A firm that rents out compact electric machines needs a servo motor, with its cables, to drive the hydraulic gear pump on each machine. The machines change drivers weekly, are hosed down, stand outside in frost, and are often started against full pressure. The firm's own workshop must be able to change bearings, seals and cables. A coolant leak must never ruin a motor, nor may oil that weeps from the pump get into it.

The pump weighs 5 kg and hangs on the motor. It has an SAE J744 A two-bolt flange (82.55 mm pilot, two M10 bolts 106.4 mm apart) and a splined shaft with 9 teeth, 16/32 pitch, 30°. The inverter lies beyond the pump end. It takes three screened 35 mm² cables, and must be told the rotor's position and the winding's temperature. The vehicle can supply water and glycol through 10 mm hoses. Its bracket takes the motor by either side; the hole pattern is open.

| Item | Target or limit |
|---|---|
| Yearly volume | 1,500 |
| Continuous torque | 35 N m, up to 3,400 rpm |
| Peak torque | 85 N m for 1.5 s, from full continuous load |
| Top speed | 9,500 rpm |
| Inverter | 96 V; 150 A continuous, 460 A peak |
| Coolant available | 2 l/min at 2 bar, up to 65 °C |
| Length from the pump's mounting face | 305 mm at most |
| Width and height, with fittings, without hoses and cables | 200 x 235 mm at most |
| Mass without cables | 19 kg at most |
| Coldest air | -30 °C |
| Protection, pump mounted | IP67 |

---

**What the pump asks for**

At 3,400 rpm, 35 N m is 12.5 kW. The pump can run at motor speed, so I use no gears. A coupling in a bell housing would need a shaft stub of some 30 mm, which is all the length I can spare, and it adds a wearing part. Instead the pump's shaft enters a spline inside a hollow motor shaft.

An induction motor would heat its rotor, which no coolant reaches, so I take permanent magnets. With a rotor of 74.6 mm in a 76 mm bore and a 100.8 mm stack, 35 N m is a shear of 38 kPa at the bore, and 85 N m is 93 kPa. That is hard work for this size, and heat decides the layout.

I choose 18 teeth and 12 poles, with one coil on each tooth. A distributed winding has long crossing end turns, which cost length and copper. Each coil has 20 turns of 2.7 x 0.65 mm flat wire. Six coils a phase in parallel carry 25 A each at 150 A, or 14 A/mm². A coil holds 4.89 m of wire, 0.067 ohm when hot, so 18 coils lose about 750 W. With some 150 W in the iron, 900 W must leave.

**Coolant in the wall, not in the winding**

The bare outside is about 0.1 m². Even with fins of three times that area, at 10 W/m²K, still air would need 300 K. So I use the vehicle's coolant.

Tubes in the slots would lie closest to the copper, but their joints would sit in the resin, and one leak would scrap the stator. I put the coolant in the housing's wall. An aluminium 6063 extrusion brings 14 channels of 8 x 3 mm with it, so there is no second shell and no brazed joint. At 1,500 a year it justifies its own die.

In parallel the channels would each get a fourteenth of the flow, which would be laminar. In series, 2 l/min through 22 mm² runs at 1.5 m/s and is turbulent. Grooves milled in the end faces join the channels: seven in front, passing inside the bolts, and six at the rear. The coolant warms by about 7.5 K. I estimate a pressure drop of 0.9 bar.

An EPDM gasket closes each end, squeezed from 1 to 0.8 mm. Round every bolt the shield bears on bare metal, so rubber doesn't set the bearings' position. The coolant seals lie outside the O-rings that guard the motor's inside, so a leak runs outdoors or stops at an O-ring.

The housing is shrunk onto the 125 mm stator with 0.18 mm of interference. At 120 °C aluminium has outgrown steel by 0.14 mm and 0.04 is left. With 4.6 mm of metal across a channel that gives about 1.5 MPa, and at a friction of 0.1 some 370 N m against 85. At -30 °C the wall carries about 140 MPa across a channel, under the alloy's 170 MPa yield. Local peaks at the channels' ends may yield once.

**Open slots, smooth torque**

Straight teeth and open slots let finished coils slide on from the bore, but open slots cog. Eighteen slots and 12 poles repeat every 10°, so I split the rotor into four packs, 2.5° apart. A sheet turned over has the opposite skew, so two dies make all four.

Surface magnets would need a sleeve at 9,500 rpm, and even a 0.7 mm sleeve doubles the gap. I bury 48 NdFeB blocks in the sheets. The bridges outside them are 0.7 mm thick, so that little flux leaks. I estimate 210 MPa in them at top speed, to be proved by a spin test.

**Shaft, bearings and pump**

The 42CrMo4 shaft is to be hardened at the drive end, which the model doesn't call for yet. Its most twisted section is the 30 mm seal land over the 16.5 mm spline, at 18 MPa under 85 N m. The spline is 24 mm long; if all nine teeth share the load over that length, they see about 40 MPa.

A 6007 in front locates the shaft. The 6205 at the rear slides against a wave washer, since the housing outgrows the shaft by 0.13 mm for 60 K over the 191 mm between bearings. Bearings straight in aluminium would loosen when hot, so they sit in steel bushes, shrunk into the shields. The front bush keeps its grip to about 145 °C.

Both shields are turned from 6061 slices and milled. The front one carries the pump; the two M10 bolts take 800 N each from 85 N m. A dry-running PTFE lip seal faces the pump, and a 4 mm drain in front of it lets weeping oil out. The lip runs at 15 m/s at top speed and is rated for 25.

The bracket uses M6 threads in the side ribs, four a side, on 144 x 69 mm. Steady torque closes through the flange between motor and pump, so the bracket bears their weight, 15 N m when held by one side, and the kick as the rotor speeds up. Even with a kick of the full 85 N m, each upper screw takes about 730 N.

**Cables that come off**

The terminal box and its lid are die-cast in A380. Three M25 glands face the pump end, 34 mm apart. Each cable's lug slides in over a threaded insert, with no stud in its way, and an M8 bolt clamps it to a flexible lead from the winding. The signal harness leaves through an elbow with a locknut and plugs in under the lid, so it can be changed whole.

Position comes from a resolver on the shaft's tail, which has no electronics to drown. Two PT1000 probes and a PTC lie on coils of different phases.

**Building and servicing**

1. Bond the stator sheets, fit liners and coils, weld on the copper rings, push in the tooth caps, test and pot.
2. Bond a key into the housing, warm the housing to 150 °C and lower the stator along the key onto its shoulder.
3. Shrink the rotor packs onto the shaft, balance, and fit the rotor into the front shield with its bearing.
4. Guide this into the stator, then add rear shield, resolver and cover. Prove the jacket at 6 bar.
5. Add box, terminals, cables, lid and hoses.

Bearings and seals come out in the reverse order. Two threads under the cover jack the rear shield off. A jacket gasket is renewed whenever its shield has been off.

**Against the brief**

- Volume: suits the extrusion, the sheet dies and the castings; the shields stay machined.
- 35 N m to 3,400 rpm: to be tested. I estimate 3,800 rpm at 96 V and 150 A, and 137 °C at the hottest copper, where class H allows 180.
- 85 N m for 1.5 s: to be tested. At 44 A/mm² copper warms by 14 K/s, so it ends near 158 °C if the rotor turns. Stalled against full pressure, one phase can reach 179 °C, so at standstill the inverter must cut the peak after 1.5 s, not after the 2 s that its limit now allows from rated load.
- 9,500 rpm: to be tested, for the bridges.
- Coolant: to be tested, at 0.9 of 2 bar.
- Length: met, 275 of 305 mm.
- Width and height: met, 178 of 200 mm over the hose tails and 210 of 235 mm to the top of the elbow.
- Mass: met, 17 of 19 kg, of which 1 kg is an estimate for glands, lugs, fittings and hoses.
- -30 °C: to be tested. The wall's section holds, but its local peaks may yield, and the FKM O-rings stiffen below about -20 °C. Before release the front, rear and cover rings must become EPDM of the same sizes, which stays elastic to about -45 °C; it swells in mineral oil, so they go in with silicone grease. The model still has these rings in FKM. The lip seal's FKM cover needs a low-temperature grade too.
- IP67: to be tested with the pump on.
- Pump and cables: met in size, with an 82.59 mm seat for the pilot, M10 threads 106.4 mm apart, the 9-tooth spline, and glands for 10 to 17 mm round 16 mm cables. How far the pump's shaft fills the spline is to be checked on its drawing.
- Either-side mounting: met, but on the hose side the bracket must end ahead of the rear cover, where the fittings stand 36 mm out beyond the ribs.
- Leak and weeping oil: met at the seals by the layout; the leak test proves each jacket. The 2 mm of wall between channels and motor must also be proved by pressure and frost cycles.
- Workshop repair: met for bearings, seals and cables, given a guide that holds the rotor's magnets off the stator, and direct current to zero the resolver again. A burnt winding is potted, so stator and housing are changed together.

One hazard stays open at the inverter. I estimate 23 V peak between lines for each 1,000 rpm, so the magnets pass the supply just above 4,100 rpm and would give 218 V at top speed. Above 4,000 rpm a trip must short the three phases, not open them. I still have to ask the firm whether its inverter can.

design.py (build123d, millimetres) builds the pieces and their assembly, and ends with product, the parts list, where each made piece names the folder of its shop programs. Its other words: bodies: what moves as one, the first standing still; joins: how the copies of a body hold; joints: a tree, each at 0 in the pose drawn; cables: drawn only; order: each copy with the way it comes from, and how far; show: about six seconds of the product at work; in_place: wound, tied or threaded where it sits; yearly: how many are made in a year; spec: the ratings, loads, sizes and flows of such a product; drives: what moves each axis. Part 1 of 3:

FILE: design.py
"""Liquid-cooled permanent magnet servo motor, 142 mm frame, 100 mm stack, SAE A pump flange.

x runs along the shaft from the housing's front end. Round pieces are built about their own z,
with their own y pointing up; angles about the shaft count from the far side, over the top.
"""

import functools
import math

from build123d import *


# ---------------------------------------------------------------- housing
FRAME = 142  # over the ribs
HALF = FRAME / 2  # also the shaft's height
HOUSING_L = 221
WALL_D = 140  # the round wall between the ribs
BOLT_CIRCLE = 138
BOLT_ANGLES = [quarter + a for quarter in (0, 90, 180, 270) for a in (30, 60)]
RIB_AT = BOLT_CIRCLE / 4  # each rib carries a bolt
RIB_W = 14
TOP_W = 94  # the flat under the terminal box
RIB_EDGE_R, RIB_ROOT_R, TOP_EDGE_R = 1.5, 3.5, 3
RIB_HOLES = (44, 188)
FRONT_BORE, WINDING_BORE, RELIEF_BORE, REAR_BORE = 113, 122, 125.6, 125
END_BORE_L, LEAD_IN = 12, (1, 2.3)  # the spigots' seats, and their lead-ins across and along
STATOR_SHRINK = 0.18  # the housing is shrunk on at 150 C, and still grips at 120 C
SHOULDER_R = 0.2  # so small a corner lets the stator sit on its shoulder
WINDOW_AT, WINDOW_L, WINDOW_W, WINDOW_R = 194, 32, 56, 5.5  # the way into the terminal box

# ---------------------------------------------------------------- coolant jacket in the housing's wall
CHANNEL_AT, CHANNEL_T, CHANNEL_W = 66.3, 3, 8  # voids of the extrusion
FAR_CHANNELS = (-80, -49, -40, -10, 10, 40, 49)
CHANNEL_ANGLES = [*(180 - a for a in FAR_CHANNELS[::-1]), *(360 + a for a in FAR_CHANNELS)]  # the first two are fed from the ports
TURN_AT, TURN_DEPTH = 61, 9  # grooves in the end faces join the channels in series; the front ones pass inside the bolts
FEED_AT, FEED_D, FEED_ANGLES = 67.3, 5, (129.5, 138.5)  # the widened rear mouths of the first two channels
JACKET_GASKET_T, JACKET_GAP = 1, 0.8  # rubber, as cut and as squeezed
JACKET_GASKET_D, JACKET_LOBE_D, JACKET_PLAY = 139.4, 9.4, 0.3
RECESS_D, RECESS_R, STOP_W = 146, 3.2, 8.4  # the gasket's seat; round each bolt the shield bears on a stop of bare metal

# ---------------------------------------------------------------- screw holes: thread, pitch, tapped depth, drilled depth
END_TAP = (6, 1, 16, 19)
RIB_TAP = (6, 1, 10, 13)
PUMP_TAP = (10, 1.5, 17, 19.5)
BOX_TAP = (5, 0.8, 13.5, 16)
COVER_TAP = (5, 0.8, 12.5, 15)
CLAMP_TAP = (3, 0.5, 9, 11)
LID_TAP = (4, 0.7, 10, 12.5)
SHAFT_TAP = (6, 1, 12, 15)
PORT_TAP = (12, 1.5, 15, 17.5)
CLEAR = {4: 4.5, 5: 5.5, 6: 6.6, 8: 8.5}
MOUTH = 0.3  # chamfer of a tapped hole
DRILL_POINT = 140
SUNK_D, SUNK_M5, SUNK_M6 = 10.5, 5.5, 6.5  # counterbores for socket heads

# ---------------------------------------------------------------- shields and cover
PLATE_T, HUB_H, HUB_AF, HUB_CORNER_R, SHIELD_EDGE = 6, 16, 123, 6, 0.5
FLANGE_X = -PLATE_T - HUB_H
PILOT_D, PILOT_PLAY, PILOT_DEPTH, PUMP_BOLTS = 82.55, 0.04, 15, 106.4  # SAE J744 A two-bolt flange
SPIGOT_L, SPIGOT_PLAY = 9, 0.06
CORD, GROOVE_W, GROOVE_DEPTH, GROOVE_AT = 2, 2.7, 1.5, 3  # O-rings and their grooves
FRONT_BEARING = (35, 62, 14)  # 6007
FRONT_BEARING_X, FRONT_FLOAT = 5.5, 0.01  # an H6 seat
FRONT_NECK_D, FRONT_NECK_END, FRONT_WEB_D = 75, 25, 56
FRONT_BUSH_D, REAR_BUSH_D, BUSH_SHRINK = 69, 58, 0.1  # steel bushes carry the outer rings, and stay tight to 140 C
SEAL_BORE, SEAL_D, SEAL_W = 30, 62, 7
SEAL_X = FLANGE_X + PILOT_DEPTH
DRAIN_D, DRAIN_X = 4, SEAL_X - 2.5  # lets out what the pump's own seal weeps
BORE_CLIP = (65, 2.15, 2)  # DIN 472: groove, its width, the ring's thickness
REAR_T = 12
REAR_BEARING = (25, 52, 15)  # 6205
REAR_BEARING_X = 196
REAR_FLOAT = 0.02  # a G6 seat, in which the outer ring slides
REAR_NECK_D, REAR_NECK_X, REAR_WEB_D = 66, 194, 42
WAVE_H = 2.4
BALL_SHARE = 0.6  # a ball's diameter over the bearing's radial height
RESOLVER_D, RESOLVER_BORE, RESOLVER_L, RESOLVER_X = 52.4, 17, 26, 217  # size 21
RESOLVER_FLAT, END_WASHER = 7.5, (6.6, 22, 2)  # the flat clocks its rotor to the magnets, and a screw clamps it
CLAMP_R, CLAMP_ANGLES, CLAMP_WASHER = 29.5, (30, 150, 270), (3.2, 9, 0.8)
CLAMP_RISE = 0.2  # the flank of the resolver's groove stands proud, so the washers always bear on it
LEAD_HOLE_D, LEAD_HOLE_R, LEAD_HOLE_ANGLE = 10, 39, 45  # passes the resolver's lead with its plug
JACK_D, JACK_PITCH, JACK_R = 4, 0.7, 66  # two threads under the cover push the shield off against its O-ring
COVER_X, COVER_T = HOUSING_L + REAR_T, 20
COVER_POCKET_D, COVER_POCKET, COVER_RING = 86, 16.5, 90
COVER_SCREW_R = 54
DOWEL_D, DOWEL_L, DOWEL_PROUD, DOWEL_PLAY, DOWEL_R = 5, 20, 11, 0.1, 58  # these set the cover's passages over the shield's
SCALLOP_R = 6.5
PORTS_ANGLE, PORT_SPLAY, PORT_OUT, PORT_SIDE, PORT_LAND = 130, 21, 81, 14, 11
PASSAGE_D = 4
SUNK_BOLT = 120  # the rear screw under the ports' lobe
SLANT, SLANT_SPOT_D, SLANT_SPOT_L = (9, -3.5), 4.5, 2.5  # the rear shield's passages lean in from the feeds, and start on a spot face
TRANSFER_D, TRANSFER_L = 5, 12.5  # where the coolant crosses into the cover
PORT_RING, PORT_CORD, PORT_RING_DEPTH = 5.5, 1.5, 1.1  # a face O-ring in the cover seals each crossing

# ---------------------------------------------------------------- stator
SHEET, SHEETS = 0.35, 288  # with the bonding varnish
STACK = SHEET * SHEETS
CORE_X = 32
CORE_END, CORE_MID = CORE_X + STACK, CORE_X + STACK / 2
STATOR_D, STATOR_BORE, SLOTS = 125, 76, 18
SLOT_PITCH = 360 / SLOTS
TOOTH_ANGLES = [90 + k * SLOT_PITCH for k in range(SLOTS)]
TOOTH_W, SLOT_FLOOR, SLOT_R = 7, 58, 1
LINER_T, LINER_OVER, LINER_FROM = 0.25, 2, 38.2
WIRE_W, WIRE_T, WIRE_PITCH, TURNS = 2.7, 0.65, 0.86, 20  # the pitch takes 0.1 of enamel and 0.1 of swelling inside the bends
COIL_R, COIL_FROM = 5.25, 40.3  # the wire's middle: about the tooth, and first turn from the axis
COIL_TO = COIL_FROM + (TURNS - 0.5) * WIRE_PITCH
COIL_STRAIGHT = STACK + 2 * LINER_OVER
COIL_H = COIL_TO - COIL_FROM + WIRE_T
CAP_WALL = 1.2
LINK_T, FINGER_W = 2, 4
CARRIER_X, CARRIER_T, CARRIER_WALL, CARRIER_STEP, CARRIER_PLAY = CORE_END + LINER_OVER + COIL_R + WIRE_W / 2, 2, 1.3, 0.8, 0.2  # the lowest lies on the end turns
RING_XS, RING_ID, RING_OD = [CARRIER_X + CARRIER_T + k * (CARRIER_T + LINK_T) for k in range(3)], 86, 97
CARRIER_ID = RING_ID - 2  # its floor stands out between the phases
RING_ANGLES = (90 + 2 * SLOT_PITCH, 90 - 2 * SLOT_PITCH, 90)  # phases U, V, W
STAR_X, STAR_ID, STAR_OD = 149, 118, 122
TANG_W, TANG_R, TANG_H, FLAG_H = 3, 1.6, 20, 3  # bent rearward from each phase ring, so that the welds lie clear of carriers and end turns
TAB_W, TAB_Y = 8, 2  # one tang is wider, and also takes the ring's lead
FERRULE_L, FERRULE_T = 12, 4.5  # as pressed flat on the lead's strands
STAR_LEAD_END, PHASE_LEAD_END = STAR_X + LINK_T + 0.5, RING_XS[-1] + TANG_H
RESIN_FROM, RESIN_STEP, RESIN_TO, RESIN_STEP_D, RESIN_PLAY = 16.5, CARRIER_X, 178, 60, 0.1
PROBE_W, PROBE_T, PROBE_L, PROBE_LEAD = 2.5, 1.8, 12, 1.6
PROBE_X, PROBE_AT = CORE_END - 2 * PROBE_L, COIL_FROM + (WIRE_PITCH - WIRE_T - PROBE_T) / 2  # flat on a coil's first turn, inside the slot
PROBE_TEETH = (3, 4, 5)  # one coil of each phase
KEY_W, KEY_FROM, KEY_TO, KEY_FIT = 6, 112, 140, 0.04  # the stator's key, under the terminal box
KEY_HEAD_W, KEY_HEAD_H, KEY_HEAD_PLAY = 8, 2, 0.2
NOTCH_DEPTH, NOTCH_PLAY = 1.5, 0.05  # its notch in the core

# ---------------------------------------------------------------- rotor
AIR_GAP, POLES = 0.7, 12
ROTOR_D = STATOR_BORE - 2 * AIR_GAP
MAGNET_L, MAGNET_W, MAGNET_T, MAGNET_AT, MAGNET_PLAY, MAGNET_EDGE = 25, 15, 5, 33.2, 0.05, 0.3
PACKS = 4
PACK_SHEETS, PACK_L = SHEETS // PACKS, STACK / PACKS
SKEW_STEP = 360 / math.lcm(SLOTS, POLES) / PACKS  # the packs share one cogging period, so that their cogging cancels to 0.1 N m
SKEWS = [(k - (PACKS - 1) / 2) * SKEW_STEP for k in range(PACKS)]
BRIDGE, POLE_WEB, BARRIER_R = 0.7, 0.9, 0.6  # thin, so that little flux leaks from pole to pole; 210 MPa at 9,500 rpm
VENT_D, VENT_AT, DISC_VENT_D = 5, 25.5, 6
ROTOR_BORE, ROTOR_SHRINK, DISC_PRESS = 40, 0.03, 0.06
SEAT_D = ROTOR_BORE + ROTOR_SHRINK
KEYWAY_W, KEYWAY_FLOOR, KEYWAY_R, KEY_PLAY = 6, 17, 0.5, 0.05
DISC_D, DISC_T, DISC_EDGE = 73, 5, 0.5
SHAFT_FROM, SHAFT_TO = FLANGE_X + 12, RESOLVER_X + RESOLVER_L - 0.5
COLLAR_D, WAIST_D = 44, 32
JOURNAL_PRESS, RESOLVER_PLAY = 0.01, 0.03  # k5 seats, which leave the bearings half of their C3 play; a sliding fit
FRONT_CLIP, REAR_CLIP = (33, 1.6, 1.5), (23.9, 1.3, 1.2)  # DIN 471: groove, its width, the ring's thickness
SPLINE_TEETH, SPLINE_PITCH_D, SPLINE_MAJOR, SPLINE_MINOR, SPLINE_ANGLE = 9, 14.287, 16.5, 13, 30  # ANSI B92.1, 16/32, flat root
SPLINE_END, RUNOUT_D, RUNOUT_L, SHAFT_BORE_END = FLANGE_X + 36, 17, 4, 22

# ---------------------------------------------------------------- terminal box; heights from the shaft's axis
GASKET_T, GASKET_GAP = 1.5, 1  # sponge, as cut and as squeezed
LID_FOOT_D, BOX_FOOT_D, FOOT_PLAY = 7, 9, 0.3  # the screws clamp through these feet, which also earth box and lid
BOX_L, BOX_W, BOX_CORNER_R = 118, 110, 3
BOX_X = HOUSING_L - BOX_L / 2
BOX_Z, RIM_Z, SKIRT_Z = HALF + GASKET_GAP, 116, 60
BOX_H = RIM_Z - BOX_Z
BOX_WALL, BOX_REAR_WALL, DRAFT_OUT, DRAFT_IN = 3.5, 5.5, 1, 1.5
SADDLE_TOP, SADDLE_FOOT = TOP_W + 1.5, TOP_W + 9
BOX_SCREWS = (68, 75)
LID_INSET, POST_W = 5.5, 12.5
POST_CORE_ROOT, POST_CORE_TIP, POST_CORE_H, POST_CORE_LEAN = 8.2, 3.5, 40, 1.9  # a stout cone cores each post from below, and leans away from the entries
POST_LEAD_D, POST_LEAD_H = 2.5, 8  # a short cored lead for each blind lid hole
LID_SCREWS = (BOX_L - 2 * LID_INSET, BOX_W - 2 * LID_INSET)
LID_Z = RIM_Z + GASKET_GAP
LID_T, LID_H, CROWN_L, CROWN_W, CROWN_BLEND, NOTCH_R = 2.5, 9, 86, 102, 4, 10
PAD_H, PAD_W, PAD_T = 32, 101, 2
PAD_X = BOX_X - BOX_L / 2 - PAD_T
PHASE_YS = (-34, 34, 0)
GLAND_D, SIGNAL_D, BREATHER_D, GLAND_PITCH = 25, 16, 12, 1.5  # EN 60423 cable entry threads
ENTRY_CORE_D = 22.5  # as cast, so that drill and tap stay in the sound skin
SIGNAL_Y, BREATHER_Y, REAR_HOLE_Z, SPOT_D, SPOT_DEPTH = -15, 20, 97, 25, 0.9
SIGNAL_PLAY, SIGNAL_THREAD_L, SIGNAL_NUT = 0.2, 10, (19, 3)  # a plain hole and a locknut: the elbow comes off without turning
NUT_SEAT_X, NUT_SEAT_W, NUT_SEAT_R, NUT_SEAT_Z = BOX_L / 2 - BOX_REAR_WALL + 0.2, 26, 5, 84  # a flat for that nut on the drafted wall
BLOCK_Z, BLOCK_T, BLOCK_L, BLOCK_W = 81, 9, 34, 92
TERMINAL_X, TERMINAL_BOSS_D, TERMINAL_BOSS_H, TERMINAL_FOOT_H = 150, 20, 2.5, 5
INSERT_AF, INSERT_L, INSERT_THREAD, INSERT_PROUD = 13, 15, 13.5, 0.5
BLOCK_X = TERMINAL_X - 6
BLOCK_SCREW_X, BOSS_D = TERMINAL_X - 17, 9
BARRIER_Y, BARRIER_L, BARRIER_T, BARRIER_H = PHASE_YS[1] / 2, 18, 3, 18
SOCKET_X, SOCKET_Y = 207, 35  # the screws of the two signal sockets
SOCKET_L, SOCKET_W, SOCKET_H, SOCKET_EAR, SOCKET_FROM = 14, 8, 6, 2.5, 5
INNER_PLUG = (7, 7.5, 5)  # length, width, height
LUG = (8.4, 16, 2.4, 39, 10.6, 15)  # 35 mm2, M8: hole, palm width, palm thickness, length, tube, barrel
LEAD_LUG = (8.4, 16, 2, 35, 9, 13)  # 25 mm2, M8
EARTH_LUG = (5.3, 9.5, 1.7, 23, 5.5, 8)  # 6 mm2, M5
LUG_Z = BLOCK_Z + BLOCK_T + TERMINAL_BOSS_H + INSERT_PROUD
LEAD_LUG_TURNS = (20, -20, 0)  # the outer ones point at the window
GLAND_Z = LUG_Z + LUG[4] / 2
GLAND_AF, GLAND_H, GLAND_THREAD_L, LOCKNUT_T = 29, 30, 8, 3.5
ELBOW_OUT, ELBOW_UP = 21, 42
WASHER_T = 1.6
TERMINAL_LOCK = (8.1, 14.8, 2)  # DIN 127 B: bore, outside, thickness

# ---------------------------------------------------------------- cables and hoses
PHASE_CABLE_D, EARTH_D, HARNESS_D = 16, 5, 8
PHASE_LEAD_D, PHASE_LEAD_R, SIGNAL_LEAD_D = 8.5, 26, 3  # inside the motor
SLEEVE_L = 40
SEAL_RING_T = 1.5
FITTING_AF, FITTING_HEX_H, FITTING_TAIL, FITTING_THREAD_L = 17, 20, 26, 14
HOSE_ID, HOSE_OD, BAND_W = 10, 15, 9
EARTH_TURN, EARTH_REACH, EARTH_DROP = 195, 12, 13  # the ring terminal, bent down over the lid's edge
PLUG_L = 38

UP = (Align.CENTER, Align.CENTER, Align.MIN)
DOWN = (Align.CENTER, Align.CENTER, Align.MAX)


def polar(r, angle):
    return r * math.cos(math.radians(angle)), r * math.sin(math.radians(angle))


def turned(x, y, angle):
    c, s = polar(1, angle)
    return x * c - y * s, x * s + y * c


def section(points):
    """Half a section about z, from (radius, z) points."""
    with BuildSketch(Plane.XZ) as half:
        with BuildLine():
            Polyline(*points, close=True)
        make_face()
    return half.sketch


def core_of(points):
    """The section of a bore, closed along the axis."""
    return section([(0, points[0][1]), *points, (0, points[-1][1])])


def point_of(d):
    return d / 2 / math.tan(math.radians(DRILL_POINT / 2))


def tapped(d, pitch, thread, drilled):
    """A blind tapped hole, down from z = 0."""
    core = (d - pitch) / 2
    with BuildPart() as hole:
        revolve(section([(0, 0), (d / 2 + MOUTH, 0), (d / 2, -MOUTH), (d / 2, -thread), (core, -thread), (core, -drilled), (0, -drilled - point_of(2 * core))]), Axis.Z)
    return hole.part


def drilled(d, depth):
    with BuildPart() as hole:
        revolve(section([(0, 0), (d / 2, 0), (d / 2, -depth), (0, -depth - point_of(d))]), Axis.Z)
    return hole.part


def cored_hole(d, height, draft=DRAFT_IN):
    """A hole that a tapered pin leaves; d is at its top."""
    with BuildPart() as pin:
        Cone(d / 2 + height * math.tan(math.radians(draft)), d / 2, height, align=UP)
    return pin.part


def round_corners(sketch, points, radius):
    fillet([min(sketch.vertices(), key=lambda v: math.dist((v.X, v.Y), p)) for p in points], radius)


def both_sides(points):
    return [(side * x, y) for x, y in points for side in (1, -1)]


BOLTS = [polar(BOLT_CIRCLE / 2, a) for a in BOLT_ANGLES]


# ================================================================ housing, shields, cover
@functools.cache
def frame_outline():
    """The extruded section, which both shields repeat: a round wall, six ribs and a flat top."""
    near, far = RIB_AT - RIB_W / 2, RIB_AT + RIB_W / 2
    near_root, far_root = (math.sqrt((WALL_D / 2) ** 2 - v**2) for v in (near, far))
    with BuildSketch() as outline:
        Circle(WALL_D / 2)
        with Locations((0, RIB_AT), (0, -RIB_AT)):
            Rectangle(FRAME, RIB_W)
        with Locations((RIB_AT, 0), (-RIB_AT, 0)):
            Rectangle(RIB_W, HALF, align=(Align.CENTER, Align.MAX))
        Polygon((far_root, far), (TOP_W / 2, HALF), (-TOP_W / 2, HALF), (-far_root, far), align=None)
        round_corners(outline, both_sides([(HALF, far), (HALF, near), (HALF, -near), (HALF, -far), (far, -HALF), (near, -HALF)]), RIB_EDGE_R)
        round_corners(outline, both_sides([(far_root, far), (near_root, near), (near_root, -near), (far_root, -far), (far, -far_root), (near, -near_root)]), RIB_ROOT_R)
        round_corners(outline, both_sides([(TOP_W / 2, HALF)]), TOP_EDGE_R)
    return outline.sketch


STATOR_SEAT = (STATOR_D - STATOR_SHRINK) / 2
HOUSING_BORE = [  # lead-ins for the O-rings at both ends; the stator stops on the shoulder
    (FRONT_BORE / 2 + LEAD_IN[0], 0), (FRONT_BORE / 2, LEAD_IN[1]), (FRONT_BORE / 2, END_BORE_L), (WINDING_BORE / 2, END_BORE_L + 2),
    (WINDING_BORE / 2, CORE_X), (STATOR_SEAT, CORE_X), (STATOR_SEAT, CORE_END + 2), (RELIEF_BORE / 2, CORE_END + 4), (RELIEF_BORE / 2, HOUSING_L - END_BORE_L - 2),
    (REAR_BORE / 2, HOUSING_L - END_BORE_L), (REAR_BORE / 2, HOUSING_L - LEAD_IN[1]), (REAR_BORE / 2 + LEAD_IN[0], HOUSING_L)]
BOX_HOLES = [(BOX_X + i * BOX_SCREWS[0] / 2, j * BOX_SCREWS[1] / 2) for i in (-1, 1) for j in (-1, 1)]
KEY_PLANE = Plane((0, HALF, (KEY_FROM + KEY_TO) / 2), x_dir=(0, 0, 1), z_dir=(0, 1, 0))


def key_outline(width):
    with BuildSketch() as outline:
        SlotCenterToCenter(KEY_TO - KEY_FROM - KEY_W, width)
    return outline.sketch


CHANNEL_HALF = math.degrees((CHANNEL_W - CHANNEL_T) / 2 / CHANNEL_AT)
REAR_TURNS = list(zip(CHANNEL_ANGLES[2::2], CHANNEL_ANGLES[3::2]))
FRONT_TURNS = [(a + CHANNEL_HALF, b - CHANNEL_HALF) for a, b in zip(CHANNEL_ANGLES[1::2], [*CHANNEL_ANGLES[2::2], CHANNEL_ANGLES[0] + 360])]  # the last one runs over the top
FEEDS = [polar(FEED_AT, a) for a in FEED_ANGLES]


def channel_outline(first, last):
    """Follows the wall from one channel to another, and takes both in."""
    with BuildSketch() as outline:
        with BuildLine() as middle:
            CenterArc((0, 0), CHANNEL_AT, first - CHANNEL_HALF, last - first + 2 * CHANNEL_HALF)
        SlotArc(middle.edge(), CHANNEL_T)
    return outline.sketch


def front_turn_outline(first, last):
    """In from the end of one channel, past the bolts and out to the next."""
    with BuildSketch() as outline:
        with BuildLine() as middle:
            CenterArc((0, 0), TURN_AT, first, last - first)
        SlotArc(middle.edge(), CHANNEL_T)
        with Locations(*[Rot(0, 0, a) * Pos(TURN_AT, 0) for a in (first, last)]):
            Rectangle(CHANNEL_AT - TURN_AT, CHANNEL_T, align=(Align.MIN, Align.CENTER))
    return outline.sketch


def stop_outlines(width):
    """Round each bolt, and on outward into its rib."""
    with BuildSketch() as stops:
        with Locations(*[Rot(0, 0, a) * Pos((BOLT_CIRCLE + RIB_W) / 2, 0) for a in BOLT_ANGLES]):
            SlotCenterToCenter(RIB_W, width)
    return stops.sketch


@functools.cache
def recess_outline():
    """It runs out through the round wall and the flat top."""
    with BuildSketch() as outline:
        Circle(RECESS_D / 2)
        add(stop_outlines(STOP_W), mode=Mode.SUBTRACT)
        round_corners(outline, [turned(RECESS_D / 2, side * STOP_W / 2, a) for a in BOLT_ANGLES for side in (-1, 1)], RECESS_R)
        RectangleRounded(TOP_W / 2, RECESS_D / 2 + RECESS_R, RECESS_R, align=(Align.CENTER, Align.MIN))
    return outline.sketch


def make_housing():
    with BuildPart() as housing:
        extrude(frame_outline(), HOUSING_L, dir=(0, 0, 1))
        for angle in CHANNEL_ANGLES:
            extrude(channel_outline(angle, angle), HOUSING_L, dir=(0, 0, 1), mode=Mode.SUBTRACT)
        revolve(core_of(HOUSING_BORE), Axis.Z, mode=Mode.SUBTRACT)
        with BuildSketch(Plane.XY, Plane.XY.offset(HOUSING_L - JACKET_GAP)):
            add(recess_outline())
        extrude(amount=JACKET_GAP, mode=Mode.SUBTRACT)
        with BuildSketch():
            add([front_turn_outline(*pair) for pair in FRONT_TURNS])
        extrude(amount=TURN_DEPTH, mode=Mode.SUBTRACT)
        with BuildSketch(Plane.XY.offset(HOUSING_L)):
            add([channel_outline(*pair) for pair in REAR_TURNS])
            with Locations(*FEEDS):
                Circle(FEED_D / 2)
        extrude(amount=-TURN_DEPTH, mode=Mode.SUBTRACT)
        with Locations(*[Plane((x, y, z), z_dir=(0, 0, way)) for x, y in BOLTS for z, way in ((0, -1), (HOUSING_L, 1))]):
            add(tapped(*END_TAP), mode=Mode.SUBTRACT)
        with Locations(*[Plane((side * HALF, y, z), z_dir=(side, 0, 0)) for side in (-1, 1) for y in (-RIB_AT, RIB_AT) for z in RIB_HOLES]):
            add(tapped(*RIB_TAP), mode=Mode.SUBTRACT)
        with Locations(*[Plane((across, HALF, along), z_dir=(0, 1, 0)) for along, across in BOX_HOLES]):
            add(tapped(*BOX_TAP), mode=Mode.SUBTRACT)
        with BuildSketch(Plane((0, HALF, WINDOW_AT), x_dir=(0, 0, 1), z_dir=(0, 1, 0))):
            RectangleRounded(WINDOW_L, WINDOW_W, WINDOW_R)
        extrude(amount=-HALF / 2, mode=Mode.SUBTRACT)
        with BuildSketch(KEY_PLANE):
            add(key_outline(KEY_W))
        extrude(amount=-HALF / 2, mode=Mode.SUBTRACT)
        with BuildSketch(KEY_PLANE):
            add(key_outline(KEY_HEAD_W + KEY_HEAD_PLAY))
        extrude(amount=-KEY_HEAD_H, mode=Mode.SUBTRACT)
    return housing.part


def jacket_gasket(bore, feeds=()):
    """Shuts the channels and their turns. It sits on a shield's spigot, and is notched at each stop"""
    with BuildPart() as gasket:
        with BuildSketch():
            Circle(JACKET_GASKET_D / 2)
            for feed in feeds:
                with Locations(feed):
                    Circle(JACKET_LOBE_D / 2)
                    Circle(FEED_D / 2, mode=Mode.SUBTRACT)
            add(stop_outlines(STOP_W + 2 * JACKET_PLAY), mode=Mode.SUBTRACT)
            Circle((bore + JACKET_PLAY) / 2, mode=Mode.SUBTRACT)
        extrude(amount=JACKET_GASKET_T)
    return gasket.part


def make_front_jacket_gasket():
    return jacket_gasket(FRONT_BORE)


def make_rear_jacket_gasket():
    return jacket_gasket(REAR_BORE, FEEDS)


def spigot(bore, way):
    """A shield's spigot with its O-ring groove, from the mating face to the tip."""
    r, floor = (bore - SPIGOT_PLAY) / 2, bore / 2 - GROOVE_DEPTH
    return [(x, way * z) for x, z in ((r, 0), (r, GROOVE_AT), (floor, GROOVE_AT), (floor, GROOVE_AT + GROOVE_W), (r, GROOVE_AT + GROOVE_W), (r, SPIGOT_L - 1), (r - 0.5, SPIGOT_L))]


SEAL_SEAT, PILOT_R, FRONT_BEARING_END = SEAL_D / 2, (PILOT_D + PILOT_PLAY) / 2, FRONT_BEARING_X + FRONT_BEARING[2]
FRONT_SEAT, REAR_SEAT = ((d - BUSH_SHRINK) / 2 for d in (FRONT_BUSH_D, REAR_BUSH_D))
FRONT_OUTSIDE = [*spigot(FRONT_BORE, 1), (FRONT_NECK_D / 2, SPIGOT_L), (FRONT_NECK_D / 2, FRONT_NECK_END - 1), (FRONT_NECK_D / 2 - 1, FRONT_NECK_END)]
FRONT_INSIDE = [  # pump pilot, seal seat, web, the bush's seat
    (PILOT_R + 0.5, FLANGE_X), (PILOT_R, FLANGE_X + 0.5), (PILOT_R, SEAL_X), (SEAL_SEAT + 0.4, SEAL_X), (SEAL_SEAT, SEAL_X + 1),
    (SEAL_SEAT, SEAL_X + SEAL_W), (FRONT_WEB_D / 2, SEAL_X + SEAL_W), (FRONT_WEB_D / 2, FRONT_BEARING_X), (FRONT_SEAT, FRONT_BEARING_X),
    (FRONT_SEAT, FRONT_NECK_END - 1), (FRONT_SEAT + 0.5, FRONT_NECK_END)]
DRAIN = Plane((0, -HUB_AF / 2, DRAIN_X), z_dir=(0, -1, 0))
DRAIN_L = HUB_AF / 2 - PILOT_R + 1
PUMP_HOLES = [(-PUMP_BOLTS / 2, 0), (PUMP_BOLTS / 2, 0)]


def hub_outline():
    with BuildSketch() as hub:
        RegularPolygon(HUB_AF / 2, 12, major_radius=False, rotation=15)
        fillet(hub.vertices(), HUB_CORNER_R)
    return hub.sketch


def make_front_shield():
    with BuildPart() as shield:
        extrude(frame_outline(), PLATE_T, dir=(0, 0, -1))
        chamfer(shield.edges().group_by(Axis.Z)[0], SHIELD_EDGE)
        extrude(hub_outline(), -FLANGE_X, dir=(0, 0, -1))
        chamfer(shield.edges().group_by(Axis.Z)[0], SHIELD_EDGE)
        revolve(core_of(FRONT_OUTSIDE), Axis.Z)
        revolve(core_of(FRONT_INSIDE), Axis.Z, mode=Mode.SUBTRACT)
        with Locations(*BOLTS):
            Hole(CLEAR[6] / 2)
        with Locations(*[Plane((x, y, FLANGE_X), z_dir=(0, 0, -1)) for x, y in PUMP_HOLES]):
            add(tapped(*PUMP_TAP), mode=Mode.SUBTRACT)
        with Locations(DRAIN):
            add(drilled(DRAIN_D, DRAIN_L), mode=Mode.SUBTRACT)
    return shield.part


REAR_BEARING_END, REAR_NECK = REAR_BEARING_X + REAR_BEARING[2], REAR_NECK_X - HOUSING_L
REAR_WEB = REAR_BEARING_END + WAVE_H - HOUSING_L
REAR_OUTSIDE = [*spigot(REAR_BORE, -1), (REAR_NECK_D / 2, -SPIGOT_L), (REAR_NECK_D / 2, REAR_NECK + 1), (REAR_NECK_D / 2 - 1, REAR_NECK)]
REAR_INSIDE = [  # the bush's seat, web, resolver seat
    (REAR_SEAT + 0.5, REAR_NECK), (REAR_SEAT, REAR_NECK + 1), (REAR_SEAT, REAR_WEB), (REAR_WEB_D / 2, REAR_WEB),
    (REAR_WEB_D / 2, RESOLVER_X - HOUSING_L), (RESOLVER_D / 2, RESOLVER_X - HOUSING_L), (RESOLVER_D / 2, REAR_T - 0.5), (RESOLVER_D / 2 + 0.5, REAR_T)]
TRANSFERS = [(x + SLANT[0], y + SLANT[1]) for x, y in FEEDS]
SLANT_WAY = Vector(*SLANT, REAR_T)
COVER_SCREWS = [polar(COVER_SCREW_R, a) for a in (0, 90, 180, 270)]
CLAMPS = [polar(CLAMP_R, a) for a in CLAMP_ANGLES]
DOWELS, JACKS = [polar(DOWEL_R, a) for a in (45, 225)], [polar(JACK_R, a) for a in (70, 250)]  # the jacking screws bear clear of the channels
LEAD_HOLE = polar(LEAD_HOLE_R, LEAD_HOLE_ANGLE)
DOWEL_SEAT_L, DOWEL_HOLE_L = DOWEL_L - DOWEL_PROUD + 1, DOWEL_PROUD + 1


def countersink(d, angle=90):
    """The mouth of a hole, down from z = 0."""
    with BuildPart() as mouth:
        Cone(0, d / 2, d / 2 / math.tan(math.radians(angle / 2)), align=DOWN)
    return mouth.part


def make_rear_shield():
    with BuildPart() as shield:
        extrude(frame_outline(), REAR_T, dir=(0, 0, 1))
        revolve(core_of(REAR_OUTSIDE), Axis.Z)
        revolve(core_of(REAR_INSIDE), Axis.Z, mode=Mode.SUBTRACT)
        for places, d in ((BOLTS, CLEAR[6]), ([LEAD_HOLE], LEAD_HOLE_D), (JACKS, JACK_D)):
            with Locations(*places):
                Hole(d / 2)
        with Locations(*[Plane((x, y, REAR_T), z_dir=SLANT_WAY) for x, y in TRANSFERS]):
            Cylinder(SLANT_SPOT_D / 2, 2 * SLANT_SPOT_L, mode=Mode.SUBTRACT)
            Cylinder(PASSAGE_D / 2, SLANT_WAY.length + SLANT_SPOT_L, align=DOWN, mode=Mode.SUBTRACT)
        with Locations((0, 0, REAR_T)):
            with Locations(polar(BOLT_CIRCLE / 2, SUNK_BOLT)):
                Cylinder(SUNK_D / 2, SUNK_M6, align=DOWN, mode=Mode.SUBTRACT)
            with Locations(*DOWELS):
                add(drilled(DOWEL_D, DOWEL_SEAT_L), mode=Mode.SUBTRACT)
            for places, d in ((DOWELS, DOWEL_D), ([LEAD_HOLE], LEAD_HOLE_D), (JACKS, JACK_D)):
                with Locations(*places):
                    add(countersink(d + 2 * MOUTH), mode=Mode.SUBTRACT)
            with Locations(*COVER_SCREWS):
                add(tapped(*COVER_TAP), mode=Mode.SUBTRACT)
            with Locations(*CLAMPS):
                add(tapped(*CLAMP_TAP), mode=Mode.SUBTRACT)
    return shield.part


FRONT_BUSH = (FRONT_BUSH_D, FRONT_BEARING[1] + FRONT_FLOAT, FRONT_NECK_END - FRONT_BEARING_X)  # outside, bore, length
REAR_BUSH = (REAR_BUSH_D, REAR_BEARING[1] + REAR_FLOAT, REAR_WEB - REAR_NECK)


def bush_sides(outside, bore, length):
    """Outside and bore, each from the end that goes in first. The bore is finished after shrinking"""
    return [(outside / 2 - 0.5, 0), (outside / 2, 1), (outside / 2, length)], [(bore / 2, 0), (bore / 2, length - 1), (bore / 2 + 0.5, length)]


def bush_section(size):
    outside, bore = bush_sides(*size)
    return section(outside + bore[::-1])


def make_front_bush():
    with BuildPart() as bush:
        revolve(bush_section(FRONT_BUSH), Axis.Z)
        with Locations((0, 0, FRONT_BEARING[2])):
            Cylinder(BORE_CLIP[0] / 2, BORE_CLIP[1], align=UP, mode=Mode.SUBTRACT)
    return bush.part


def make_rear_bush():
    with BuildPart() as bush:
        revolve(bush_section(REAR_BUSH), Axis.Z)
    return bush.part


PORTS = [Plane((*turned(PORT_OUT, side * PORT_SIDE, PORTS_ANGLE), COVER_T / 2), x_dir=(0, 0, 1), z_dir=(*polar(1, PORTS_ANGLE + side * PORT_SPLAY), 0)) for side in (-1, 1)]
PASSAGES = [(port.origin, Vector(*end, COVER_T / 2) - port.origin) for port, end in zip(PORTS, TRANSFERS)]  # mouth, and the way to the crossing
COVER_GROOVE = (COVER_RING, COVER_RING + 2 * GROOVE_W)


@functools.cache
def cover_outline():
    """Round like the housing's wall, with a lobe for the ports and a scallop at each screw head."""
    out, side = polar(1, PORT_SPLAY)
    corner = (PORT_OUT - PORT_LAND * side, PORT_SIDE + PORT_LAND * out)
    root = (corner[0] - 2 * PORT_LAND * out, corner[1] - 2 * PORT_LAND * side)
    lobe = [(root[0], -root[1]), (corner[0], -corner[1]), (PORT_OUT + PORT_SIDE * side / out, 0), corner, root]
    lobe = [turned(x, y, PORTS_ANGLE) for x, y in lobe]
    with BuildSketch() as outline:
        Circle(WALL_D / 2)
        Polygon(*lobe, align=None)
        round_corners(outline, lobe[1:4], RIB_EDGE_R)
        round_corners(outline, [polar(WALL_D / 2, PORTS_ANGLE - PORT_SPLAY + 2)], SCALLOP_R)
        with Locations(*[polar(BOLT_CIRCLE / 2, a) for a in BOLT_ANGLES if a != SUNK_BOLT]):
            Circle(SCALLOP_R, mode=Mode.SUBTRACT)
    return outline.sketch


def make_rear_cover():
    with BuildPart() as cover:
        extrude(cover_outline(), COVER_T, dir=(0, 0, 1))
        revolve(core_of([(COVER_POCKET_D / 2 + MOUTH, 0), (COVER_POCKET_D / 2, MOUTH), (COVER_POCKET_D / 2, COVER_POCKET)]), Axis.Z, mode=Mode.SUBTRACT)
        with BuildSketch():
            Circle(COVER_GROOVE[1] / 2)
            Circle(COVER_GROOVE[0] / 2, mode=Mode.SUBTRACT)
        extrude(amount=GROOVE_DEPTH, mode=Mode.SUBTRACT)
        with Locations(*[(x, y, COVER_T) for x, y in COVER_SCREWS]):
            CounterBoreHole(CLEAR[5] / 2, SUNK_D / 2, SUNK_M5)
        with Locations(*[Plane((x, y, 0), z_dir=(0, 0, -1)) for x, y in TRANSFERS]):
            add(drilled(TRANSFER_D, TRANSFER_L), mode=Mode.SUBTRACT)
            Cylinder(PORT_RING / 2 + PORT_CORD, PORT_RING_DEPTH, align=DOWN, mode=Mode.SUBTRACT)
        with Locations(*[Plane((x, y, 0), z_dir=(0, 0, -1)) for x, y in DOWELS]):
            add(drilled(DOWEL_D + DOWEL_PLAY, DOWEL_HOLE_L), mode=Mode.SUBTRACT)
            add(countersink(DOWEL_D + 2, 60), mode=Mode.SUBTRACT)
        with Locations(*PORTS):
            add(tapped(*PORT_TAP), mode=Mode.SUBTRACT)
        for mouth, way in PASSAGES:
            with Locations(Plane(mouth, z_dir=-way)):
                add(drilled(PASSAGE_D, way.length), mode=Mode.SUBTRACT)
    return cover.part


# ================================================================ stator
def slot_corners(inset, start):
    """A slot that lies along x, between two parallel-sided teeth: mouth, floor, floor, mouth."""
    c, s = polar(1, SLOT_PITCH / 2)
    flank, floor = TOOTH_W / 2 + inset, SLOT_FLOOR - inset
    mouth = turned(start, -flank, SLOT_PITCH / 2)
    corner = (floor, (floor * s - flank) / c)
    return [(mouth[0], -mouth[1]), (corner[0], -corner[1]), corner, mouth]


def slot_outline(inset, start):
    corners = slot_corners(inset, start)
    with BuildSketch() as slot:
        Polygon(*corners, align=None)
        round_corners(slot, corners[1:3], SLOT_R - inset)
    return slot.sketch


NOTCH_FLOOR = STATOR_D / 2 - NOTCH_DEPTH


def stator_outline():
    """Round, with the key's notch over the top tooth."""
    with BuildSketch() as outline:
        Circle(STATOR_D / 2)
        with Locations((0, NOTCH_FLOOR)):
            RectangleRounded(KEY_W + NOTCH_PLAY, KEY_W, 0.2, align=(Align.CENTER, Align.MIN), mode=Mode.SUBTRACT)
    return outline.sketch


KEY_H = HALF - NOTCH_FLOOR - 0.2


def make_stator_key():
    """Bonded into the housing first: its round end finds the core's notch, and guides the stator while it is shrunk in."""
    with BuildPart() as key:
        extrude(key_outline(KEY_W - KEY_FIT), KEY_H, dir=(0, 0, -1))
        extrude(key_outline(KEY_HEAD_W), KEY_HEAD_H, dir=(0, 0, -1))
    return key.part


def make_stator_lamination():
    with BuildPart() as lamination:
        with BuildSketch():
            add(stator_outline())
            Circle(STATOR_BORE / 2, mode=Mode.SUBTRACT)
            with PolarLocations(0, SLOTS):
                add(slot_outline(0, STATOR_BORE / 2 - 2), mode=Mode.SUBTRACT)
        extrude(amount=SHEET)
    return lamination.part


def make_slot_liner():
    """A U of paper on the slot's floor and both flanks."""
    low, high = slot_corners(0, LINER_FROM)[::3]
    inner_low, inner_high = slot_corners(LINER_T, LINER_FROM)[::3]
    with BuildPart() as liner:
        with BuildSketch():
            add(slot_outline(0, LINER_FROM))
            add(slot_outline(LINER_T, LINER_FROM), mode=Mode.SUBTRACT)
            Polygon(low, inner_low, inner_high, high, align=None, mode=Mode.SUBTRACT)
        extrude(amount=COIL_STRAIGHT)
    return liner.part


def cap_body(r):
    """A round-topped bar along x, drafted at both ends."""
    top = LINER_OVER + TOOTH_W / 2
    with BuildPart() as bar:
        with BuildSketch(Plane.YZ):
            Rectangle(2 * r, LINER_OVER, align=(Align.CENTER, Align.MIN))
            with Locations((0, LINER_OVER)):
                Circle(r)
            Rectangle(2 * r, r, align=(Align.CENTER, Align.MAX), mode=Mode.SUBTRACT)
        extrude(amount=COIL_H, both=True)
        with BuildSketch(Plane.XZ):
            Trapezoid(COIL_H, top + 1, 90 - DRAFT_IN, align=(Align.CENTER, Align.MIN))
        extrude(amount=TOOTH_W, both=True, mode=Mode.INTERSECT)
    return bar.part


def make_tooth_cap():
    """An arch that is pushed in from the bore, between a tooth's end and the coil's end turns."""
    with BuildPart() as cap:
        add(cap_body(TOOTH_W / 2))
        add(cap_body(TOOTH_W / 2 - CAP_WALL), mode=Mode.SUBTRACT)
    return cap.part


PHASE_LEAD, STAR_LEAD = (end - CORE_END - LINER_OVER for end in (PHASE_LEAD_END, STAR_LEAD_END))


def make_coil():
    """Flat enamelled wire, wound on edge. The turns climb along z; both leads point along y."""
    with BuildPart() as half:
        with Locations((-COIL_R, 0, 0)):
            Box(WIRE_W, COIL_STRAIGHT, WIRE_T)
        rims = [Edge.make_helix(WIRE_PITCH, WIRE_PITCH / 2, COIL_R + w).moved(Pos(0, -COIL_STRAIGHT / 2, -WIRE_T / 2) * Rot(0, 0, 180)) for w in (-WIRE_W / 2, WIRE_W / 2)]
        extrude(Face.make_surface_from_curves(*rims), WIRE_T, dir=(0, 0, 1))
    with BuildPart() as coil:
        with Locations(*[Pos(0, 0, k * WIRE_PITCH / 2) * Rot(0, 0, 180 * k) for k in range(2 * TURNS - 1)]):
            add(half.part)
        with Locations((-COIL_R, COIL_STRAIGHT / 2, 0)):
            Box(WIRE_W, PHASE_LEAD, WIRE_T, align=(Align.CENTER, Align.MIN, Align.CENTER))
        with Locations((COIL_R, -COIL_STRAIGHT / 2, COIL_TO - COIL_FROM)):
            Box(WIRE_W, COIL_STRAIGHT + STAR_LEAD, WIRE_T, align=(Align.CENTER, Align.MIN, Align.CENTER))
    return coil.part


TANG_AT = COIL_FROM - WIRE_T / 2 - LINK_T
TANG_BEND, TANG_RISE = TANG_AT + LINK_T + TANG_R, TANG_H - LINK_T - TANG_R
TANGS = [(3 * k * SLOT_PITCH, *((0, TANG_W) if k else (TAB_Y, TAB_W))) for k in range(SLOTS // 3)]  # angle, middle, width


def phase_ring_outline():
    """The flat part, with the root of a tang at every third coil."""
    with BuildSketch() as ring:
        Circle(RING_OD / 2)
        Circle(RING_ID / 2, mode=Mode.SUBTRACT)
        for angle, y, width in TANGS:
            with Locations(Rot(0, 0, angle) * Pos(TANG_BEND, y)):
                Rectangle(RING_ID / 2 + 1 - TANG_BEND, width, align=(Align.MIN, Align.CENTER))
    return ring.sketch


def tang_outline(y, width):
    """Along x from its bend; the flag at its tip laps the coil's inner lead."""
    with BuildSketch() as tang:
        with Locations((0, y)):
            Rectangle(TANG_RISE, width, align=(Align.MAX, Align.CENTER))
        with Locations((-TANG_RISE, 0)):
            Rectangle(FLAG_H, COIL_R + WIRE_W / 2, align=(Align.MIN, Align.MAX))
    return tang.sketch


@functools.cache
def star_ring_outline():
    """A finger meets the outer lead of every coil."""
    tip = COIL_TO + WIRE_T / 2
    with BuildSketch() as ring:
        Circle(STAR_OD / 2)
        Circle(STAR_ID / 2, mode=Mode.SUBTRACT)
        with PolarLocations(0, SLOTS), Locations((tip, COIL_R + WIRE_W / 2)):
            Rectangle(STAR_ID / 2 + 1 - tip, FINGER_W, align=(Align.MIN, Align.MAX))
    return ring.sketch


def make_phase_ring():
    with BuildPart() as ring:
        extrude(phase_ring_outline(), LINK_T, dir=(0, 0, 1))
        for angle, y, width in TANGS:
            with BuildSketch(Plane(Rot(0, 0, angle) * Pos(TANG_BEND, y, LINK_T + TANG_R) * Plane.XZ.location)):
                Circle(TANG_R + LINK_T)
                Circle(TANG_R, mode=Mode.SUBTRACT)
                Rectangle(TANG_R + LINK_T, TANG_R + LINK_T, align=Align.MAX, mode=Mode.INTERSECT)
            extrude(amount=width / 2, both=True)
            with BuildSketch(Plane(Rot(0, 0, angle) * Pos(TANG_AT, 0, LINK_T + TANG_R) * Rot(0, 90, 0))):
                add(tang_outline(y, width))
            extrude(amount=LINK_T)
    return ring.part


CARRIER_R = RING_OD / 2 + CARRIER_PLAY + CARRIER_WALL
CARRIER_H = CARRIER_T + LINK_T + CARRIER_STEP - CARRIER_PLAY


def make_ring_carrier():
    """A tray for one phase ring. Its floor lies on the ring below, inside the wall of that ring's tray."""
    inner, seat, wall = CARRIER_ID / 2, RING_OD / 2, RING_OD / 2 + CARRIER_PLAY
    with BuildPart() as carrier:
        revolve(section([(inner, 0), (seat, 0), (seat, CARRIER_STEP), (CARRIER_R, CARRIER_STEP), (CARRIER_R - 0.1, CARRIER_H), (wall + 0.1, CARRIER_H), (wall, CARRIER_T), (inner, CARRIER_T)]), Axis.Z)
    return carrier.part


FERRULE_PLACE = Pos(TANG_AT - FERRULE_T / 2, TAB_Y, TANG_H - FERRULE_L)


def make_lead_ferrule():
    """Crimped flat on a lead's strands, which fill it."""
    with BuildPart() as ferrule:
        with BuildSketch():
            RectangleRounded(FERRULE_T, TAB_W, 1)
        extrude(amount=FERRULE_L)
    return ferrule.part


def make_star_ring():
    with BuildPart() as ring:
        extrude(star_ring_outline(), LINK_T, dir=(0, 0, 1))
    return ring.part


RING_PLACES = [Pos(0, 0, x) * Rot(0, 0, a) for x, a in zip(RING_XS, RING_ANGLES)]
LEAD_ROOTS = [place * FERRULE_PLACE * Pos(0, 0, FERRULE_L) for place in RING_PLACES]
PROBE_PLACES = [Rot(0, 0, TOOTH_ANGLES[k]) * Pos(PROBE_AT, COIL_R, PROBE_X) for k in PROBE_TEETH]
COIL_PLACE = Plane((COIL_FROM, 0, CORE_MID), x_dir=(0, 1, 0), z_dir=(1, 0, 0)).location

def make_potting():
    """The resin that fills the slots and shuts both end windings in."""
    bore = STATOR_BORE / 2 + RESIN_PLAY
    front, rear = WINDING_BORE / 2 - RESIN_PLAY, STATOR_SEAT - RESIN_PLAY
    with BuildPart() as room:  # what one coil takes up
        with BuildSketch(Plane.XY.offset(-WIRE_T / 2)):
            SlotCenterToCenter(COIL_STRAIGHT, 2 * COIL_R + WIRE_W, rotation=90)
        extrude(amount=COIL_H)
        with Locations((-COIL_R, 0, 0)):
            Box(WIRE_W, PHASE_LEAD_END - CORE_MID, WIRE_T, align=(Align.CENTER, Align.MIN, Align.CENTER))
        with Locations((COIL_R, 0, COIL_TO - COIL_FROM)):
            Box(WIRE_W, STAR_LEAD_END - CORE_MID, WIRE_T, align=(Align.CENTER, Align.MIN, Align.CENTER))
    with BuildPart() as resin:
        revolve(section([(bore, RESIN_FROM), (front - 2, RESIN_FROM), (front, RESIN_FROM + 2), (front, CORE_X), (bore, CORE_X)]), Axis.Z)
        revolve(section([(bore, CORE_END), (rear, CORE_END), (rear, RESIN_TO), (RESIN_STEP_D / 2, RESIN_TO), (RESIN_STEP_D / 2, RESIN_STEP), (bore, RESIN_STEP)]), Axis.Z)
        with BuildSketch(Plane.XY.offset(CORE_X - LINER_OVER)), PolarLocations(0, SLOTS):
            add(slot_outline(0, LINER_FROM))
        extrude(amount=COIL_STRAIGHT, mode=Mode.SUBTRACT)
        with BuildSketch(Plane.XY.offset(CORE_X - LINER_OVER)), PolarLocations(0, SLOTS):
            add(slot_outline(LINER_T, LINER_FROM))
        extrude(amount=COIL_STRAIGHT)
        add([Rot(0, 0, a) * COIL_PLACE * room.part for a in TOOTH_ANGLES], mode=Mode.SUBTRACT)
        with Locations((0, 0, CARRIER_X)):
            add(ring(CARRIER_ID, 2 * CARRIER_R, RING_XS[-1] - RING_XS[0] + CARRIER_H), mode=Mode.SUBTRACT)
        with Locations((0, 0, STAR_X)):
            add(ring(STAR_ID - 3 * RESIN_PLAY, STAR_OD + RESIN_PLAY, LINK_T), mode=Mode.SUBTRACT)
        add([*(place * make_phase_ring() for place in RING_PLACES), Pos(0, 0, STAR_X) * Rot(0, 0, TOOTH_ANGLES[0]) * make_star_ring()], mode=Mode.SUBTRACT)
        add([place * FERRULE_PLACE * make_lead_ferrule() for place in RING_PLACES], mode=Mode.SUBTRACT)
        with BuildPart(mode=Mode.SUBTRACT):
            with Locations(*LEAD_ROOTS):
                Cylinder(PHASE_LEAD_D / 2 + RESIN_PLAY, RESIN_TO, align=UP)
            with Locations(*PROBE_PLACES):
                Box(PROBE_T + RESIN_PLAY, PROBE_W + RESIN_PLAY, PROBE_L, align=UP)
                Cylinder((PROBE_LEAD + RESIN_PLAY) / 2, RESIN_TO, align=UP)
            with Locations((0, NOTCH_FLOOR, CORE_END)):  # left free for the key
                Box(KEY_W + 1, KEY_W, KEY_TO - CORE_END + 1, align=(Align.CENTER, Align.MIN, Align.MIN))
    return resin.part


# ================================================================ rotor
def pocket_corners():
    """A magnet's pocket as (x, y, radius): its ends flare into air barriers that reach under the bridges."""
    floor, roof, side = MAGNET_AT - MAGNET_T / 2 - MAGNET_PLAY, MAGNET_AT + MAGNET_T / 2 + MAGNET_PLAY, MAGNET_W / 2
    under = ROTOR_D / 2 - BRIDGE
    tip = polar(under, 180 / POLES - math.degrees(math.asin(POLE_WEB / 2 / under)))
    half = [(roof, side, BARRIER_R), (*tip, BARRIER_R), (floor, side, MAGNET_EDGE)]
    return [(x, -y, r) for x, y, r in half[::-1]] + half


def pocket_outline():
    with BuildSketch() as pocket:
        Polygon(*[(x, y) for x, y, _ in pocket_corners()], align=None)
        for x, y, r in pocket_corners():
            round_corners(pocket, [(x, y)], r)
    return pocket.sketch


def rotor_bore_outline():
    """Two tongues drive the shaft through its keyways."""
    with BuildSketch() as bore:
        Circle(ROTOR_BORE / 2)
        with PolarLocations(KEYWAY_FLOOR + KEYWAY_R, 2):
            Rectangle(KEYWAY_W, KEYWAY_W - 2 * KEY_PLAY, align=(Align.MIN, Align.CENTER), mode=Mode.SUBTRACT)
    return bore.sketch


VENTS = [polar(VENT_AT, 30 + 60 * k) for k in range(6)]


def rotor_lamination(skew):
    """The pockets stand turned from tongues and vents. Laid the other way up, a sheet has the opposite skew."""
    with BuildPart() as lamination:
        with BuildSketch():
            Circle(ROTOR_D / 2)
            add(rotor_bore_outline(), mode=Mode.SUBTRACT)
            with PolarLocations(0, POLES, skew):
                add(pocket_outline(), mode=Mode.SUBTRACT)
            with Locations(*VENTS):
                Circle(VENT_D / 2, mode=Mode.SUBTRACT)
        extrude(amount=SHEET)
    return lamination.part


def make_rotor_lamination():
    return rotor_lamination(SKEWS[2])


def make_end_rotor_lamination():
    return rotor_lamination(SKEWS[3])


def pack_places(pack):
    way_up = Pos(0, 0, SHEET) * Rot(180, 0, 0) if SKEWS[pack] < 0 else Pos()
    return [Pos(0, 0, CORE_X + pack * PACK_L + k * SHEET) * way_up for k in range(PACK_SHEETS)]


def make_magnet():
    """Magnetised through its thickness; north faces out in one pole and in in the next."""
    with BuildPart() as magnet:
        Box(MAGNET_T, MAGNET_W, MAGNET_L, align=UP)
        chamfer(magnet.edges().filter_by(Axis.Z), MAGNET_EDGE)
    return magnet.part


DISC_BORE = SEAT_D - DISC_PRESS


def make_balance_disc():
    with BuildPart() as disc:
        Cylinder(DISC_D / 2, DISC_T, align=UP)
        Hole(DISC_BORE / 2)
        chamfer(disc.edges().filter_by(GeomType.CIRCLE), DISC_EDGE)
        with Locations(*VENTS):
            Hole(DISC_VENT_D / 2)
    return disc.part


FRONT_JOURNAL, REAR_JOURNAL = ((b[0] + JOURNAL_PRESS) / 2 for b in (FRONT_BEARING, REAR_BEARING))
RESOLVER_JOURNAL = (RESOLVER_BORE - RESOLVER_PLAY) / 2
COLLAR_END, SEAT_END = CORE_X - DISC_T, CORE_END + DISC_T + 1
LAND_END = SEAL_X + SEAL_W + 0.8
SHAFT_FRONT = [  # the seal's land, which the bearing passes clear; front journal, collar
    (SEAL_BORE / 2 - 0.7, SHAFT_FROM), (SEAL_BORE / 2, SHAFT_FROM + 2), (SEAL_BORE / 2, LAND_END), (FRONT_JOURNAL - 0.4, LAND_END), (FRONT_JOURNAL, LAND_END + 1),
    (FRONT_JOURNAL, FRONT_BEARING_END), (COLLAR_D / 2 - 0.5, FRONT_BEARING_END), (COLLAR_D / 2, FRONT_BEARING_END + 0.5)]
SHAFT_REAR = [  # collar, rotor seat, waist, rear journal, resolver seat
    (COLLAR_D / 2, COLLAR_END), (SEAT_D / 2, COLLAR_END), (SEAT_D / 2, SEAT_END - 1), (SEAT_D / 2 - 0.5, SEAT_END), (WAIST_D / 2 + 1, SEAT_END), (WAIST_D / 2, SEAT_END + 1),
    (WAIST_D / 2, REAR_BEARING_X), (REAR_JOURNAL, REAR_BEARING_X), (REAR_JOURNAL, RESOLVER_X - 1), (REAR_JOURNAL - 0.5, RESOLVER_X),
    (RESOLVER_JOURNAL, RESOLVER_X), (RESOLVER_JOURNAL, SHAFT_TO - 1), (RESOLVER_JOURNAL - 0.5, SHAFT_TO)]
SHAFT_GROOVES = [(FRONT_CLIP[0], FRONT_BEARING_X - FRONT_CLIP[1], FRONT_CLIP[1]), (REAR_CLIP[0], REAR_BEARING_END, REAR_CLIP[1])]  # floor, from, width
SPLINE_MOUTH = 17
KEYWAY_FROM, FLAT_FROM = CORE_X - 1, RESOLVER_X + 8


def spline_points():
    """The involute flanks of the female spline, space by space."""
    base = SPLINE_PITCH_D / 2 * math.cos(math.radians(SPLINE_ANGLE))

    def involute(r):
        return math.degrees(math.tan(math.acos(base / r)) - math.acos(base / r))

    radii = [SPLINE_MINOR / 2, SPLINE_PITCH_D / 2, (SPLINE_PITCH_D + SPLINE_MAJOR) / 4, SPLINE_MAJOR / 2]
    flank = [(r, 90 / SPLINE_TEETH + 0.3 + involute(SPLINE_PITCH_D / 2) - involute(r)) for r in radii]
    space = [(r, -a) for r, a in flank] + flank[::-1]
    return [polar(r, a + k * 360 / SPLINE_TEETH) for k in range(SPLINE_TEETH) for r, a in space]


def make_shaft():
    with BuildPart() as keyway:
        with BuildSketch(Plane((KEYWAY_FLOOR, 0, 0), x_dir=(0, 0, 1), z_dir=(1, 0, 0))):
            SlotCenterPoint(((KEYWAY_FROM + SEAT_END + KEYWAY_W) / 2, 0), (KEYWAY_FROM, 0), KEYWAY_W)
        extrude(amount=KEYWAY_W)
        fillet(keyway.faces().sort_by(Axis.X)[0].edges(), KEYWAY_R)
    with BuildPart() as shaft:
        revolve(core_of(SHAFT_FRONT + SHAFT_REAR), Axis.Z)
        for floor, start, width in SHAFT_GROOVES:
            revolve(section([(floor / 2, start), (COLLAR_D, start), (COLLAR_D, start + width), (floor / 2, start + width)]), Axis.Z, mode=Mode.SUBTRACT)
        with Locations(Plane((0, 0, SHAFT_FROM), z_dir=(0, 0, -1))):
            add(drilled(SPLINE_MINOR, SHAFT_BORE_END - SHAFT_FROM), mode=Mode.SUBTRACT)
            Cone(0, SPLINE_MOUTH / 2, SPLINE_MOUTH / 2, align=DOWN, mode=Mode.SUBTRACT)  # lead-in for the pump's shaft
        with Locations((0, 0, SPLINE_END)):
            Cylinder(RUNOUT_D / 2, RUNOUT_L, align=UP, mode=Mode.SUBTRACT)  # the broach runs out here
        with BuildSketch(Plane.XY.offset(SHAFT_FROM)):
            Polygon(*spline_points(), align=None)
        extrude(amount=SPLINE_END - SHAFT_FROM, mode=Mode.SUBTRACT)
        with Locations((0, 0, SHAFT_TO)):
            add(tapped(*SHAFT_TAP), mode=Mode.SUBTRACT)  # its mouth takes the tailstock
        with Locations((RESOLVER_FLAT - RESOLVER_PLAY / 2, 0, FLAT_FROM)):
            Box(RESOLVER_BORE, RESOLVER_BORE, RESOLVER_L, align=(Align.MIN, Align.CENTER, Align.MIN), mode=Mode.SUBTRACT)
        with PolarLocations(0, 2):
            add(keyway.part, mode=Mode.SUBTRACT)
    return shaft.part


# ================================================================ terminal box
def box_mouth():
    """The opening at the rim, with a post in each corner for the lid's screws."""
    front, rear, side = BOX_WALL - BOX_L / 2, BOX_L / 2 - BOX_REAR_WALL, BOX_W / 2 - BOX_WALL
    x, y = BOX_L / 2 - POST_W, BOX_W / 2 - POST_W
    half = [(rear, y), (x, y), (x, side), (-x, side), (-x, y), (front, y)]
    with BuildSketch() as mouth:
        Polygon(*half, *[(u, -v) for u, v in half[::-1]], align=None)
        fillet(mouth.vertices(), 2.7)
    return mouth.sketch


LID_HOLES = [(i * LID_SCREWS[0] / 2, j * LID_SCREWS[1] / 2) for i in (-1, 1) for j in (-1, 1)]
BLOCK_SCREWS = [(BLOCK_SCREW_X, -BARRIER_Y), (BLOCK_SCREW_X, BARRIER_Y)]
SOCKET_SCREWS = [(SOCKET_X, SOCKET_Y), (SOCKET_X, -SOCKET_Y)]  # resolver, probes
BOSSES = [*BLOCK_SCREWS, *SOCKET_SCREWS]
PAD_PLANE = Plane((PAD_X - BOX_X, 0, GLAND_Z - BOX_Z), x_dir=(0, -1, 0), z_dir=(-1, 0, 0))
REAR_WALL = Plane((BOX_L / 2 - SPOT_DEPTH, 0, REAR_HOLE_Z - BOX_Z), x_dir=(0, 1, 0), z_dir=(1, 0, 0))
GLAND_DEPTH = PAD_T + POST_W + 2  # the entries run on past the corner posts


def foot(d):
    """Stands under a screw, as high as the squeezed gasket."""
    with BuildPart() as stop:
        Cone(d / 2 - 0.1, d / 2, GASKET_GAP, align=DOWN)
    return stop.part
